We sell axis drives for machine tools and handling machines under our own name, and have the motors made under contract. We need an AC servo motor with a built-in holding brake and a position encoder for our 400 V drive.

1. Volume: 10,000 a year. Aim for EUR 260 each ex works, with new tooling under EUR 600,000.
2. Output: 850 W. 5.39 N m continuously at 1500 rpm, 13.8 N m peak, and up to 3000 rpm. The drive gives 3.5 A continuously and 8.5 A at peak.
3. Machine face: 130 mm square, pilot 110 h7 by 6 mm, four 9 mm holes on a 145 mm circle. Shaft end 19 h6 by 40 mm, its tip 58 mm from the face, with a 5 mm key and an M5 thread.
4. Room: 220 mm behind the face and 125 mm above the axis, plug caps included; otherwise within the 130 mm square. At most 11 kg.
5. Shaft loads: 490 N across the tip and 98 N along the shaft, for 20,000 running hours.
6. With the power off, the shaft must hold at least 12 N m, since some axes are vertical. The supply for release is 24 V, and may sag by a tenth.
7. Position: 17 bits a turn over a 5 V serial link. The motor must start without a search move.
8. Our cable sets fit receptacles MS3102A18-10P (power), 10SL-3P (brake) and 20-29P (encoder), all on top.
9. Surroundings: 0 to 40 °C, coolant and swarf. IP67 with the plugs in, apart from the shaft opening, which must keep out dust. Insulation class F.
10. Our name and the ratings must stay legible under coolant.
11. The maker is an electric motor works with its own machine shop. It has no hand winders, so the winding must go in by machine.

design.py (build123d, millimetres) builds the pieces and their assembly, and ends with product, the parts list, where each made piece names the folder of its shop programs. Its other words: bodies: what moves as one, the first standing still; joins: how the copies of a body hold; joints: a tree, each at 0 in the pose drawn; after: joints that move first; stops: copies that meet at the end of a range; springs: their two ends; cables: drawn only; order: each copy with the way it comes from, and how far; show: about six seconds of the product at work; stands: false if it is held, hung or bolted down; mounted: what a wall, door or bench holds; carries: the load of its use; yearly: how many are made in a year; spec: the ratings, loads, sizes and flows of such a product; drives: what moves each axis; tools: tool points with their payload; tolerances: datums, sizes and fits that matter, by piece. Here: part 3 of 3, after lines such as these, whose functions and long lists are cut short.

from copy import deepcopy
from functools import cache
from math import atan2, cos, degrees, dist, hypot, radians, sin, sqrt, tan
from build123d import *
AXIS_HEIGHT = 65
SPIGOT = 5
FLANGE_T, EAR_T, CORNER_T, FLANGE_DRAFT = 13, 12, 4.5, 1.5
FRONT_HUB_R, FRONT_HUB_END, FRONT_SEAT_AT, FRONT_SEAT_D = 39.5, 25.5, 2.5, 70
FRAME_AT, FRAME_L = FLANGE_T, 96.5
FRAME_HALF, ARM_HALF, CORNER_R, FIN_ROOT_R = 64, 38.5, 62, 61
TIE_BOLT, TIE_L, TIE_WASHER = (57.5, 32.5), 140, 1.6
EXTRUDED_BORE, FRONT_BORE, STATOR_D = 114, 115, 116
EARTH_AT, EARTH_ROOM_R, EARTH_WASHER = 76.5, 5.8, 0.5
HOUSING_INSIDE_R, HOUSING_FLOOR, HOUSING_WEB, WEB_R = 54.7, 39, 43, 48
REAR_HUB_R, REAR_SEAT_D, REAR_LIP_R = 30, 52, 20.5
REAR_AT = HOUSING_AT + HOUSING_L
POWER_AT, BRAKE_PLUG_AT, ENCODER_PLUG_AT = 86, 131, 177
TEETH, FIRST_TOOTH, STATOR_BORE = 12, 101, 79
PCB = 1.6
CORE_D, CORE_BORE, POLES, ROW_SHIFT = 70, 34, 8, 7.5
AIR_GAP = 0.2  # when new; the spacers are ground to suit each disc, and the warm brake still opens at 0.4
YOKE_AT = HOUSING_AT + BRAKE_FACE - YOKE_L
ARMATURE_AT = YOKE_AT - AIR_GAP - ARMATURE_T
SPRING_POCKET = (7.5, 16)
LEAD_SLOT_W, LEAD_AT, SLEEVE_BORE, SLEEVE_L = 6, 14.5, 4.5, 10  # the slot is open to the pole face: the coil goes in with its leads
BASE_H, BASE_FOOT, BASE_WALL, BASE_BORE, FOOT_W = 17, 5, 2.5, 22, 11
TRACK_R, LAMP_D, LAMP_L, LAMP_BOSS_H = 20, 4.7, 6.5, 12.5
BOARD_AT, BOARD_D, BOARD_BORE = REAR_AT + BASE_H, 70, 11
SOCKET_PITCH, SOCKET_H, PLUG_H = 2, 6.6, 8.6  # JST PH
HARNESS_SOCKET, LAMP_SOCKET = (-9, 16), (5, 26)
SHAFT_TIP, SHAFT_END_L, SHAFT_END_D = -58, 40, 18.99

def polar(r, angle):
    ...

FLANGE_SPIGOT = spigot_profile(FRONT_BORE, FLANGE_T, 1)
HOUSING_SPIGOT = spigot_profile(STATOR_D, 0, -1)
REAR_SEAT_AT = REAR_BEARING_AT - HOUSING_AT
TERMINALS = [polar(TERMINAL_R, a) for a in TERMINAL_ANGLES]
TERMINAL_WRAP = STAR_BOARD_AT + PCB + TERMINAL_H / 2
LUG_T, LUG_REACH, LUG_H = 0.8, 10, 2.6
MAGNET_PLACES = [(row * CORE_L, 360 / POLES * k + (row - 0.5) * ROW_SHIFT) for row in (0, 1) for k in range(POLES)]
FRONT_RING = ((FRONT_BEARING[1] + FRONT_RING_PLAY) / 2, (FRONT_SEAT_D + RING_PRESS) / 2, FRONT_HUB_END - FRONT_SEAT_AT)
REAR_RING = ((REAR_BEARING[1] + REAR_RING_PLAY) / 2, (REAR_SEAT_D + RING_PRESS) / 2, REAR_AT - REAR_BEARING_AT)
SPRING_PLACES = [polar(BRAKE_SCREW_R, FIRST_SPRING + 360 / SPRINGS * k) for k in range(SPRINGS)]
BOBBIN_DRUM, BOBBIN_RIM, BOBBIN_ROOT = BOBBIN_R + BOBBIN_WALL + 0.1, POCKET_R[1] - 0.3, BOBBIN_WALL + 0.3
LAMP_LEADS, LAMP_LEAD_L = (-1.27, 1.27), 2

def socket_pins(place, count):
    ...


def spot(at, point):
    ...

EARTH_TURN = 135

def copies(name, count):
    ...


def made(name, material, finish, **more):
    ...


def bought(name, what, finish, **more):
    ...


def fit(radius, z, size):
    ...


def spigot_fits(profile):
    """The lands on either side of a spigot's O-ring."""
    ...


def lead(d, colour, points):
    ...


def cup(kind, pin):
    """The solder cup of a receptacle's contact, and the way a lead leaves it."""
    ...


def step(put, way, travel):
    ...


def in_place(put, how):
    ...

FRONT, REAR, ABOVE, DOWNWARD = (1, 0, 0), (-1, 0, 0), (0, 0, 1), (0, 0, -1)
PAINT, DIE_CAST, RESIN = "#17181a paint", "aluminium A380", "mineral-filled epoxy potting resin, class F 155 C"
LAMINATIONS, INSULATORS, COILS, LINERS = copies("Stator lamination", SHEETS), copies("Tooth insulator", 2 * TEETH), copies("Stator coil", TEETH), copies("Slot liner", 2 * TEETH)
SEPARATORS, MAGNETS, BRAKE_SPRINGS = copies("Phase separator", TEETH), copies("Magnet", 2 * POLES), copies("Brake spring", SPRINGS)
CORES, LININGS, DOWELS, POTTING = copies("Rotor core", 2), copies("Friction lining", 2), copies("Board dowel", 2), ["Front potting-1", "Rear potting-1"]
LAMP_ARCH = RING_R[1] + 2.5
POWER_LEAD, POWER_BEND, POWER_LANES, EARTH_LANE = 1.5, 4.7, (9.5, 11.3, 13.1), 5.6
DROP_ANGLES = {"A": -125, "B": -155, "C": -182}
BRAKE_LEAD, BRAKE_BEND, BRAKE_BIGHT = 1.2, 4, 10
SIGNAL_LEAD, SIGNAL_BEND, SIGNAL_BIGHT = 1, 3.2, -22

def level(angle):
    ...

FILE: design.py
def phase_lead(pin, lane, terminal):
    """It spirals out to its lane under the receptacle, which can so be lifted 20 mm for soldering."""
    (x, y, top), _ = cup("power", pin)
    start, height = degrees(atan2(y, x + POWER_AT)) % 360, top - POWER_BEND
    out, first, last = polar(POWER_BEND, start - 90), start - 82, DROP_ANGLES[pin]
    count = round((first - last) / 45)
    points = [cup("power", pin), ([x + out[0], y + out[1], height], level(start - 90))]
    for angle in (first + (last - first) * k / count for k in range(count + 1)):
        radius = min(lane, POWER_LANES[0] + (POWER_LANES[1] - POWER_LANES[0]) * (first - angle) / 90)
        x, y = polar(radius, angle)
        points.append(([x - POWER_AT, y, height], level(angle - 90 + (8 if POWER_LANES[0] < radius < lane else 0))))
    out = polar(POWER_BEND, last - 90)
    return [*points, ([x + out[0] - POWER_AT, y + out[1], height - POWER_BEND], DOWNWARD), (spot(TERMINAL_WRAP, (terminal[0], terminal[1] + 0.8)), DOWNWARD)]


def earth_lead():
    """It lies in a turn on the gasket, under the phases."""
    (x, y, _), _ = cup("power", "D")
    height, barrel, inward = AXIS_HEIGHT + FRAME_HALF + LUG_H, polar(LUG_REACH, EARTH_TURN), polar(EARTH_LANE, EARTH_TURN + 90)
    centre = (barrel[0] - EARTH_AT + inward[0], barrel[1] + inward[1])
    return [cup("power", "D"), ([x, y, height + POWER_BEND], DOWNWARD), ([x - POWER_BEND, y, height], REAR),
            *[([centre[0] + polar(EARTH_LANE, a)[0], centre[1] + polar(EARTH_LANE, a)[1], height], level(a - 90)) for a in (200, 120, EARTH_TURN - 90)]]

def brake_lead(pin, way):
    """A bight in the housing's window lets the receptacle be lifted 20 mm."""
    (x, y, top), _ = cup("brake", pin)
    hole, side, end = spot(YOKE_AT + LEAD_AT, (-0.8 * way, BOBBIN_RIM - 0.3))
    far, upper, lower = way * BRAKE_BIGHT - BRAKE_PLUG_AT, top - BRAKE_BEND, top - 3 * BRAKE_BEND
    return [cup("brake", pin), ([x + way * BRAKE_BEND, y, upper], (way, 0, 0)), ([far, y, upper], (way, 0, 0)),
            ([far + way * BRAKE_BEND, (y + side) / 2, upper - BRAKE_BEND], (0, (side - y) / 8, -1)), ([far, side, lower], (-way, 0, 0)),
            ([hole + way * BRAKE_BEND, side, lower], (-way, 0, 0)), ([hole, side, lower - BRAKE_BEND], DOWNWARD), ([hole, side, end], DOWNWARD)]


def signal_lead(pin, socket):
    """A bight behind the board lets the cover be drawn 70 mm off before the plug is pulled."""
    x, y = socket
    near = BOARD_AT + PCB + PLUG_H + SIGNAL_BEND
    far = near + 2 * SIGNAL_BEND
    return [cup("encoder", pin), (spot(far, (x, y + 6)), DOWNWARD), (spot(far, (x, SIGNAL_BIGHT)), DOWNWARD), (spot(near + SIGNAL_BEND, (x, SIGNAL_BIGHT - SIGNAL_BEND)), FRONT),
            (spot(near, (x, SIGNAL_BIGHT)), ABOVE), (spot(near, (x, y - SIGNAL_BEND)), ABOVE), (spot(near - SIGNAL_BEND, socket), FRONT)]


def lamp_lead(x, socket):
    """Out under the base, over the board's rim and into the plug."""
    under, plug, bend = REAR_AT + BASE_FOOT - 1.3, BOARD_AT + PCB + PLUG_H, 2.5
    return [(spot(under, (x, TRACK_R)), ABOVE), (spot(under, (x, LAMP_ARCH - bend)), ABOVE), (spot(under + bend, (x, LAMP_ARCH)), REAR), (spot(BOARD_AT + PCB, (socket[0], LAMP_ARCH - 2)), REAR),
            (spot(plug, (socket[0], socket[1] + 2 * bend)), REAR), (spot(plug + bend, (socket[0], socket[1] + bend)), DOWNWARD), (spot(plug, socket), FRONT)]


# Supply, all from the drive's cabinet, which has the fuses and the overload trip, and whose stop circuit cuts the phases and the brake's 24 V:
#   400 V class, 3.5 A (8.5 A peak): power pins A, B, C - three 0.75 mm2 ETFE leads - terminals U, V, W - four coils each - star point
#   earth: power pin D - 0.75 mm2 lead - ring lug on a bare spot of the frame, with its own M4 screw and lock washer
#   24 V, 0.49 A: brake pins A, B - two 0.3 mm2 leads - brake coil
#   5 V, 0.15 A: encoder pins H, G, with RS-485 data on C, D and the screen on J - harness plug - encoder board, with a TVS array on the data lines
#   3.3 V, 20 mA: encoder board - lamp plug - two leads - lamp
cables = [
    *[lead(POWER_LEAD, colour, phase_lead(*way)) for colour, *way in zip(("red", "white", "blue"), "ABC", POWER_LANES, TERMINALS)],
    lead(POWER_LEAD, "green", earth_lead()),
    lead(BRAKE_LEAD, "red", brake_lead("A", 1)),
    lead(BRAKE_LEAD, "black", brake_lead("B", -1)),
    *[lead(SIGNAL_LEAD, colour, signal_lead(*way)) for colour, *way in zip(("blue", "white", "black", "red", "green"), "CDGHJ", socket_pins(HARNESS_SOCKET, 5))],
    *[lead(0.7, colour, lamp_lead(*way)) for colour, *way in zip(("red", "black"), LAMP_LEADS, socket_pins(LAMP_SOCKET, 2))],
]

product = {
    "name": "AC servo motor 850 W with holding brake and encoder",
    "yearly": 10000,
    "pieces": {
        **made("Front flange", DIE_CAST, PAINT),
        **made("Frame", "aluminium 6063-T6", PAINT),
        **made("Brake housing", DIE_CAST, PAINT),
        **made("Encoder cover", DIE_CAST, PAINT),
        **made("Power pedestal", DIE_CAST, PAINT),
        **made("Brake box", DIE_CAST, PAINT),
        **made("Cover gasket", "rubber NBR", "black rubber"),
        **made("Pedestal gasket", "rubber NBR", "black rubber"),
        **made("Box gasket", "rubber NBR", "black rubber"),
        **made("Nameplate", "aluminium 1050-H14", "aluminium"),
        **made("Stator lamination", "electrical steel M400-50A", "steel"),
        **made("Slot liner", "PPSU", "#d9b46a plastic"),
        **made("Phase separator", "PPSU", "#d9b46a plastic"),
        **made("Tooth insulator", "PBT-GF30 V0", "#e6e0cc plastic"),
        **made("Connection board", "FR4", "green plastic"),
        **made("Shaft", "steel C45", "steel"),
        **made("Rotor core", "sintered steel", "steel"),
        **made("Front seat ring", "steel C45", "steel"),
        **made("Rear seat ring", "steel C45", "steel"),
        **made("Bearing cap", "steel DC01", "zinc steel"),
        **made("Brake magnet", "mild steel S235", "zinc steel"),
        **made("Brake bobbin", "PBT-GF30 V0", "#e6e0cc plastic"),
        **made("Brake spring", "spring steel", "blackened steel"),
        **made("Brake spacer", "free-cutting steel 11SMnPb30", "steel"),
        **made("Brake armature", "mild steel S235", "steel"),
        **made("Brake plate", "mild steel S235", "steel"),
        **made("Friction disc", "mild steel S235", "blackened steel"),
        **made("Brake hub", "sintered steel", "blackened steel"),
        **made("Encoder base", DIE_CAST, "aluminium"),
        **made("Disc hub", "aluminium 6061-T6", "aluminium"),
        **made("Encoder board", "FR4", "green plastic"),
        **bought("Stator coil", "enamelled copper winding wire 0.71 mm class F, 60 turns", "copper", material="copper", grams=36),
        **bought("Brake coil", "enamelled copper winding wire 0.355 mm class F, 1300 turns, coil 24 V 12 W", "copper", material="copper", grams=250),
        # One fill of resin, cast under vacuum; what lies in the slots and notches between its two ends isn't drawn
        **bought("Front potting", RESIN, "#7a3b22 plastic", material="epoxy resin", grams=70),
        **bought("Rear potting", RESIN, "#7a3b22 plastic", material="epoxy resin", grams=100),
        **bought("Friction lining", "moulded brake lining ring 85 x 70 x 1.5, static friction 0.4 on steel (0.35 at least), 250 C", "#5a4630 plastic", material="brake lining", grams=5.5),
        **bought("Nameplate film", "clear self-adhesive polyester label 42 x 32", "clear", material="PET", flexible=True),
        **bought("Magnet", "NdFeB arc magnet N45SH 25 x 28 x 3.5, nickel plated, unmagnetised", "nickel", material="NdFeB", grams=15),
        **bought("Magnet wrap", "glass-fibre banding tape, epoxy impregnated", "#c9b877 plastic", material="glass fibre", grams=7),
        **bought("Front bearing inner", "ball bearing 6206-2Z 30 x 62 x 16", "steel", grams=60),
        **bought("Front bearing outer", "ball bearing 6206-2Z 30 x 62 x 16", "steel", grams=140),
        **bought("Rear bearing inner", "ball bearing 6204-2Z 20 x 47 x 14", "steel", grams=33),
        **bought("Rear bearing outer", "ball bearing 6204-2Z 20 x 47 x 14", "steel", grams=73),
        **bought("Wave spring", "wave spring washer for a 62 mm bearing, 150 N at 2.5 mm", "blackened steel", material="spring steel", flexible=True),
        **bought("Front circlip", "circlip DIN 471 30 x 1.5", "blackened steel", material="spring steel", flexible=True),
        **bought("Rear circlip", "circlip DIN 471 20 x 1.2", "blackened steel", material="spring steel", flexible=True),
        **bought("Bearing retaining ring", "circlip DIN 472 62 x 2", "blackened steel", material="spring steel", flexible=True),
        **bought("Shaft seal", "radial shaft seal 30 x 47 x 7 NBR", "black rubber", material="rubber NBR", grams=13),
        **bought("Front O-ring", "ORING 112x1.5", "black rubber", material="rubber NBR"),
        **bought("Rear O-ring", "ORING 113x1.5", "black rubber", material="rubber NBR"),
        **bought("Shaft key", "parallel key DIN 6885 A 5 x 5 x 25", "steel", material="steel C45"),
        **bought("Hub key", "parallel key DIN 6885 A 6 x 6 x 10", "steel", material="steel C45"),
        **bought("Core key", "parallel key DIN 6885 A 6 x 6 x 50", "steel", material="steel C45"),
        **bought("Tail key", "parallel key DIN 6885 A 3 x 3 x 6", "steel", material="steel C45"),
        **bought("Phase terminal", "turret solder terminal 1.5 mm, 12 A", "tin", material="brass"),
        **bought("Earth lug", "ring terminal M4, cranked, for 0.75 mm2", "tin", material="copper"),
        **bought("Earth washer", "serrated lock washer DIN 6798 A 4.3", "zinc steel", material="spring steel"),  # drawn flat
        **bought("Stator pin", "ISO2338 3x8", "steel"),
        **bought("Board dowel", "ISO2338 2.5x6", "steel"),
        **bought("Lead sleeve", "varnished glass-fibre sleeving 4.5 x 0.75 wall, class F", "#c9b877 plastic", material="glass fibre", grams=0.2),
        **bought("Gap shim", "shim ring DIN 988 6 x 12 x 0.5", "steel", material="steel DC01"),
        **bought("Encoder lamp", "infrared LED 850 nm TO-46 with lens, 20 mA", "brass", grams=0.4),
        **bought("Code disc", "glass code disc 50 x 18 x 1, 2048 lines, index and U V W commutation tracks for 8 poles", "clear", material="glass", grams=4),
        **bought("Photo array", "encoder photodiode array with reticle: sine, cosine, index and U V W, 3.3 V", "black plastic", grams=0.2),
        **bought("Harness socket", "JST B5B-PH-SM4 socket", "white plastic", material="PA6", grams=0.4),
        **bought("Harness plug", "JST PHR-5 plug", "white plastic", material="PA6", grams=0.3),
        **bought("Lamp socket", "JST B2B-PH-SM4 socket", "white plastic", material="PA6", grams=0.2),
        **bought("Lamp plug", "JST PHR-2 plug", "white plastic", material="PA6", grams=0.1),
        **bought("Power receptacle", "MS3102A18-10P receptacle, 4 pins, 500 V 23 A", PAINT, material="aluminium", grams=38),
        **bought("Brake receptacle", "MS3102A10SL-3P receptacle, 3 pins, 13 A", PAINT, material="aluminium", grams=13),
        **bought("Encoder receptacle", "MS3102A20-29P receptacle, 17 pins", PAINT, material="aluminium", grams=48),
        **bought("Power gasket", "flange gasket for MIL-DTL-5015 shell 18", "black rubber", material="rubber NBR"),
        **bought("Brake gasket", "flange gasket for MIL-DTL-5015 shell 10SL", "black rubber", material="rubber NBR"),
        **bought("Encoder gasket", "flange gasket for MIL-DTL-5015 shell 20", "black rubber", material="rubber NBR"),
        **bought("Power cap", "soft vinyl thread cap 1 1/8 in", "#0e0e10 plastic", material="TPE"),
        **bought("Brake cap", "soft vinyl thread cap 5/8 in", "#0e0e10 plastic", material="TPE"),
        **bought("Encoder cap", "soft vinyl thread cap 1 1/4 in", "#0e0e10 plastic", material="TPE"),
        **bought("Tie bolt", f"ISO4762 M6x{TIE_L}", "blackened steel"),
        **bought("Spring washer", "spring washer DIN 7980 M6", "blackened steel", material="spring steel"),
        **bought("Brake receptacle washer", "spring washer DIN 7980 M3", "chrome", material="spring steel"),
        # Screws without a lock washer go in with thread locker.
        **bought("Cover screw", "ISO4762 M3x12", "blackened steel"),
        **bought("Brake plate screw", "ISO10642 M4x20", "blackened steel"),
        **bought("Brake screw", "ISO4762 M4x25", "blackened steel"),
        **bought("Hub screw", "ISO4762 M4x10", "blackened steel"),
        **bought("Earth screw", "ISO7045 M4x6", "zinc steel"),
        **bought("Cap screw", "ISO7045 M3x8 with thread lock", "zinc steel"),
        **bought("Encoder screw", "ISO7045 M3x25", "zinc steel"),
        **bought("Box screw", "ISO7045 M3x20", "brass"),
        **bought("Power receptacle screw", "ISO7045 M3x30", "chrome"),
        **bought("Brake receptacle screw", "ISO7045 M3x10", "chrome"),
        **bought("Encoder receptacle screw", "ISO7045 M3x10", "chrome"),
    },
    "bodies": {
        "frame": ["Front flange-1"],
        "rotor": ["Shaft-1", "Shaft key-1", "Core key-1", *CORES, *MAGNETS, "Magnet wrap-1", "Front bearing inner-1", "Rear bearing inner-1", "Front circlip-1", "Rear circlip-1",
                  "Brake hub-1", "Hub key-1", "Tail key-1", "Gap shim-1", "Disc hub-1", "Code disc-1", "Hub screw-1",
                  "Friction disc-1", *LININGS],  # the disc also floats along its hub, by half the brake's gap
        "armature": ["Brake armature-1"],
    },
    "joins": [
        *[[a, b, "glue"] for a, b in zip(LAMINATIONS, LAMINATIONS[1:])],  # bonding varnish
        *[[name, "Frame-1", "press"] for name in LAMINATIONS],  # shrunk in
        ["Stator pin-1", "Frame-1", "press"],
        *[[name, part, "glue"] for name, end in zip(POTTING, (0, -1)) for part in ("Frame-1", LAMINATIONS[end], *SEPARATORS)],
        *[[name, POTTING[k % 2], "glue"] for k, name in enumerate(INSULATORS)],
        *[[name, INSULATORS[2 * k + end], "linked"] for k, name in enumerate(COILS) for end in (0, 1)],
        *[[name, "Connection board-1", "solder"] for name in COILS + copies("Phase terminal", 3)],
        *[[name, CORES[k // POLES], "glue"] for k, name in enumerate(MAGNETS)],
        *[["Magnet wrap-1", name, "glue"] for name in MAGNETS],
        *[[name, "Shaft-1", "press"] for name in (*CORES, "Brake hub-1", "Shaft key-1", "Tail key-1")],
        *[[name, "Friction disc-1", "glue"] for name in LININGS],  # hot bonded
        *[[name, "Encoder base-1", "press"] for name in DOWELS],
        ["Front bearing inner-1", "Shaft-1", "press"], ["Rear bearing inner-1", "Shaft-1", "press"],
        ["Front seat ring-1", "Front flange-1", "press"], ["Rear seat ring-1", "Brake housing-1", "press"],
        ["Shaft seal-1", "Front flange-1", "press"], ["Lead sleeve-1", "Brake magnet-1", "glue"],
        ["Brake coil-1", "Brake bobbin-1", "linked"], ["Brake bobbin-1", "Brake magnet-1", "glue"],
        ["Code disc-1", "Disc hub-1", "glue"], ["Encoder lamp-1", "Encoder base-1", "glue"],
        ["Photo array-1", "Encoder board-1", "solder"], ["Harness socket-1", "Encoder board-1", "solder"], ["Lamp socket-1", "Encoder board-1", "solder"],
        ["Harness plug-1", "Harness socket-1", "press"], ["Lamp plug-1", "Lamp socket-1", "press"],
        *[[f"{kind} cap-1", f"{kind} receptacle-1", "press"] for kind in ("Power", "Brake", "Encoder")],
        ["Nameplate-1", "Frame-1", "glue"], ["Nameplate film-1", "Frame-1", "glue"],
    ],
    "joints": [
        {"name": "shaft", "type": "hinge", "on": "frame", "moves": "rotor", "at": spot(0, (0, 0)), "axis": list(FRONT), "after": {"brake": AIR_GAP}},
        {"name": "brake", "type": "slide", "on": "frame", "moves": "armature", "at": spot(ARMATURE_AT, (0, 0)), "axis": list(REAR), "range": [0, AIR_GAP]},  # the coil pulls it open
    ],
    "stops": [
        {"joint": "brake", "at": 0, "between": ["Brake armature-1", LININGS[1]]},
        {"joint": "brake", "at": AIR_GAP, "between": ["Brake armature-1", "Brake magnet-1"]},
    ],
    "springs": [{"copy": name, "from": ["frame", spot(YOKE_AT + SPRING_POCKET[1], p)], "to": ["armature", spot(YOKE_AT - AIR_GAP, p)]} for name, p in zip(BRAKE_SPRINGS, SPRING_PLACES)],
    "drives": [{"joint": "shaft", "by": ["Stator coil-1", "Magnet-1"], "rated": 5.39, "peak": 13.8, "speed": 18000, "brake": True}],
    "tools": [{"on": "Shaft-1", "at": spot(SHAFT_TIP, (0, 0)), "payload_kg": 50}],
    "cables": cables,
    "tolerances": {  # the fits that centre the shaft in the stator and square it to the flange
        "Front flange": {"features": [*spigot_fits(FLANGE_SPIGOT), fit(FRONT_SEAT_D / 2, FLANGE_T, "JS6")]},
        "Frame": {"features": [fit(FRONT_BORE / 2, SPIGOT, "JS7"), fit(STATOR_D / 2, FRAME_L - SPIGOT, "JS7"), fit(STATOR_D / 2, FRAME_L / 2, "JS7")]},
        "Brake housing": {"features": [*spigot_fits(HOUSING_SPIGOT), fit(REAR_SEAT_D / 2, HOUSING_WEB, "JS6"), {"at": [REAR_LIP_R + 1, 0, REAR_SEAT_AT], "place": 0.03}]},
        **{name: {"features": [fit(inner, length / 2, "JS5"), fit(outer, length / 2, "js5")]} for name, (inner, outer, length) in (("Front seat ring", FRONT_RING), ("Rear seat ring", REAR_RING))},
    },
    "order": [
        {"group": "stator", "steps": [
            {"put": LAMINATIONS[:1]}, *[step(name, REAR, 5) for name in LAMINATIONS[1:]],
            step(LINERS[::2], REAR, 65), step(LINERS[1::2], REAR, 65), step(INSULATORS[::2], FRONT, 10), step(INSULATORS[1::2], REAR, 10), in_place(COILS, "wound"), step(SEPARATORS, FRONT, 85),
            step("Connection board-1", REAR, 10), step(copies("Phase terminal", 3), REAR, 10)]},
        {"group": "front end", "steps": [
            {"put": ["Front flange-1"]}, step("Front seat ring-1", REAR, 25), step("Wave spring-1", REAR, 25),
            step(["Front bearing inner-1", "Front bearing outer-1"], REAR, 25), step("Bearing retaining ring-1", REAR, 10), step("Front O-ring-1", REAR, 15)]},
        {"group": "rotor", "steps": [
            {"put": ["Shaft-1"]}, step(["Core key-1", "Hub key-1", "Tail key-1"], ABOVE, 10), *[step(name, REAR, 145) for name in CORES],
            *[step(name, (0, -polar(1, a)[0], polar(1, a)[1]), 10) for name, (_, a) in zip(MAGNETS, MAGNET_PLACES)],
            in_place("Magnet wrap-1", "wound"), step("Brake hub-1", REAR, 75),
            # The rotor is now magnetised in a coil that takes its angle from the keyways, and balanced to G2.5 with putty in the core's end grooves.
            step("@front end", FRONT, 90), step("Front circlip-1", FRONT, 70)]},
        {"group": "coil", "steps": [{"put": ["Brake bobbin-1"]}, in_place("Brake coil-1", "wound")]},
        {"group": "friction disc", "steps": [{"put": ["Friction disc-1"]}, step(LININGS[0], FRONT, 5), step(LININGS[1], REAR, 5)]},
        {"group": "brake", "steps": [
            {"put": ["Brake magnet-1"]}, step("@coil", FRONT, 25), step("Lead sleeve-1", ABOVE, 15), step(BRAKE_SPRINGS + copies("Brake spacer", 3), FRONT, 20), step("Brake armature-1", FRONT, 15),
            step("@friction disc", FRONT, 10), step("Brake plate-1", FRONT, 10), step(copies("Brake plate screw", 3), FRONT, 25)]},  # the disc is clamped on a centring plug
        {"group": "rear end", "steps": [
            {"put": ["Brake housing-1"]}, step("Rear seat ring-1", REAR, 20), step(["Rear bearing inner-1", "Rear bearing outer-1"], REAR, 30), step("Bearing cap-1", REAR, 20),
            step(copies("Cap screw", 3), REAR, 15), step("@brake", FRONT, 45), step(copies("Brake screw", 3), FRONT, 50), step("Rear O-ring-1", FRONT, 20)]},
        {"group": "board", "steps": [{"put": ["Encoder board-1"]}, step("Photo array-1", FRONT, 5), step(["Harness socket-1", "Lamp socket-1"], REAR, 5)]},
        {"group": "lamp base", "steps": [{"put": ["Encoder base-1"]}, step("Encoder lamp-1", FRONT, 15), step(DOWELS, REAR, 10)]},
        {"group": "disc", "steps": [{"put": ["Disc hub-1"]}, step("Code disc-1", REAR, 5)]},
        {"put": ["Frame-1"]}, step("@stator", REAR, 100), step("Stator pin-1", (0, -polar(1, FIRST_TOOTH)[0], polar(1, FIRST_TOOTH)[1]), 12),
        in_place(POTTING, "poured"),  # round a mandrel, once the phase leads are soldered on
        step("@rear end", REAR, 80),  # its spigot is a transition fit, and is pushed home
        # The rotor goes in upright, clear of the stator's bore: its tip is held on a centre, and a guide rod on its tail runs in the rear bearing.
        # With 24 V on the brake, it is turned until the hub enters the disc; the rod then draws the journal into the bearing, against a sleeve on the inner ring.
        step("@rotor", FRONT, 175), step(copies("Spring washer", 4), REAR, 30), step(copies("Tie bolt", 4), REAR, 160), step("Rear circlip-1", REAR, 20),
        # The shim is picked by gauging from the base's rim to the tail's end, which the wave spring holds at its rearmost.
        step("@lamp base", REAR, 20), step("Gap shim-1", REAR, 10), step("@disc", REAR, 20), step("Hub screw-1", REAR, 15), step("@board", REAR, 10), step(copies("Encoder screw", 3), REAR, 30),
        # Phasing: current from U to V locks the rotor, and the board stores the angle that it reads, then its error over one turn against a master encoder.
        step(["Harness plug-1", "Lamp plug-1"], REAR, 10), step("Cover gasket-1", REAR, 30), step("Encoder cover-1", REAR, 30), step(copies("Cover screw", 4), REAR, 50),
        step(["Pedestal gasket-1", "Box gasket-1"], ABOVE, 10), step("Earth lug-1", ABOVE, 10), step("Earth washer-1", ABOVE, 10), step("Earth screw-1", ABOVE, 15),
        step(["Power pedestal-1", "Brake box-1"], ABOVE, 15), step(copies("Box screw", 4), ABOVE, 25),
        step(["Power gasket-1", "Brake gasket-1", "Encoder gasket-1"], ABOVE, 10), step(["Power receptacle-1", "Brake receptacle-1", "Encoder receptacle-1"], ABOVE, 20),
        step(copies("Brake receptacle washer", 4), ABOVE, 20), step([name for kind in ("Power", "Brake", "Encoder") for name in copies(f"{kind} receptacle screw", 4)], ABOVE, 55),
        step("Shaft seal-1", FRONT, 65), step(["Shaft key-1", "Nameplate-1"], ABOVE, 10), step("Nameplate film-1", ABOVE, 10),
        step(["Power cap-1", "Brake cap-1", "Encoder cap-1"], ABOVE, 25),
    ],
    "show": [
        {"move": {"brake": AIR_GAP}, "seconds": 0.4},
        {"move": {"shaft": 90}, "seconds": 0.8},
        {"move": {"shaft": 1170}, "seconds": 2.4, "steady": True},
        {"move": {"shaft": 0}, "seconds": 2},
        {"move": {"brake": 0}, "seconds": 0.4},
    ],
    "carries": [{"on": ["Shaft-1"], "newtons": 490}],
    "stands": False,
    "mounted": ["Front flange-1"],
    "spec": {
        "size": [257, 130, None], "grams": 9600, "volts": 400, "watts": 850,
        "ip": 67,  # with the plugs mated, and apart from the shaft's dust seal
        "mates": [["Front flange-1", "PCD 145"], ["Shaft-1", "M5"]],
        "loads": [{"joint": "shaft", "newton_metres": 13.8}, {"on": "Shaft-1", "newtons": 98, "way": list(REAR), "at": spot(SHAFT_TIP, (0, 0))}],
    },
}
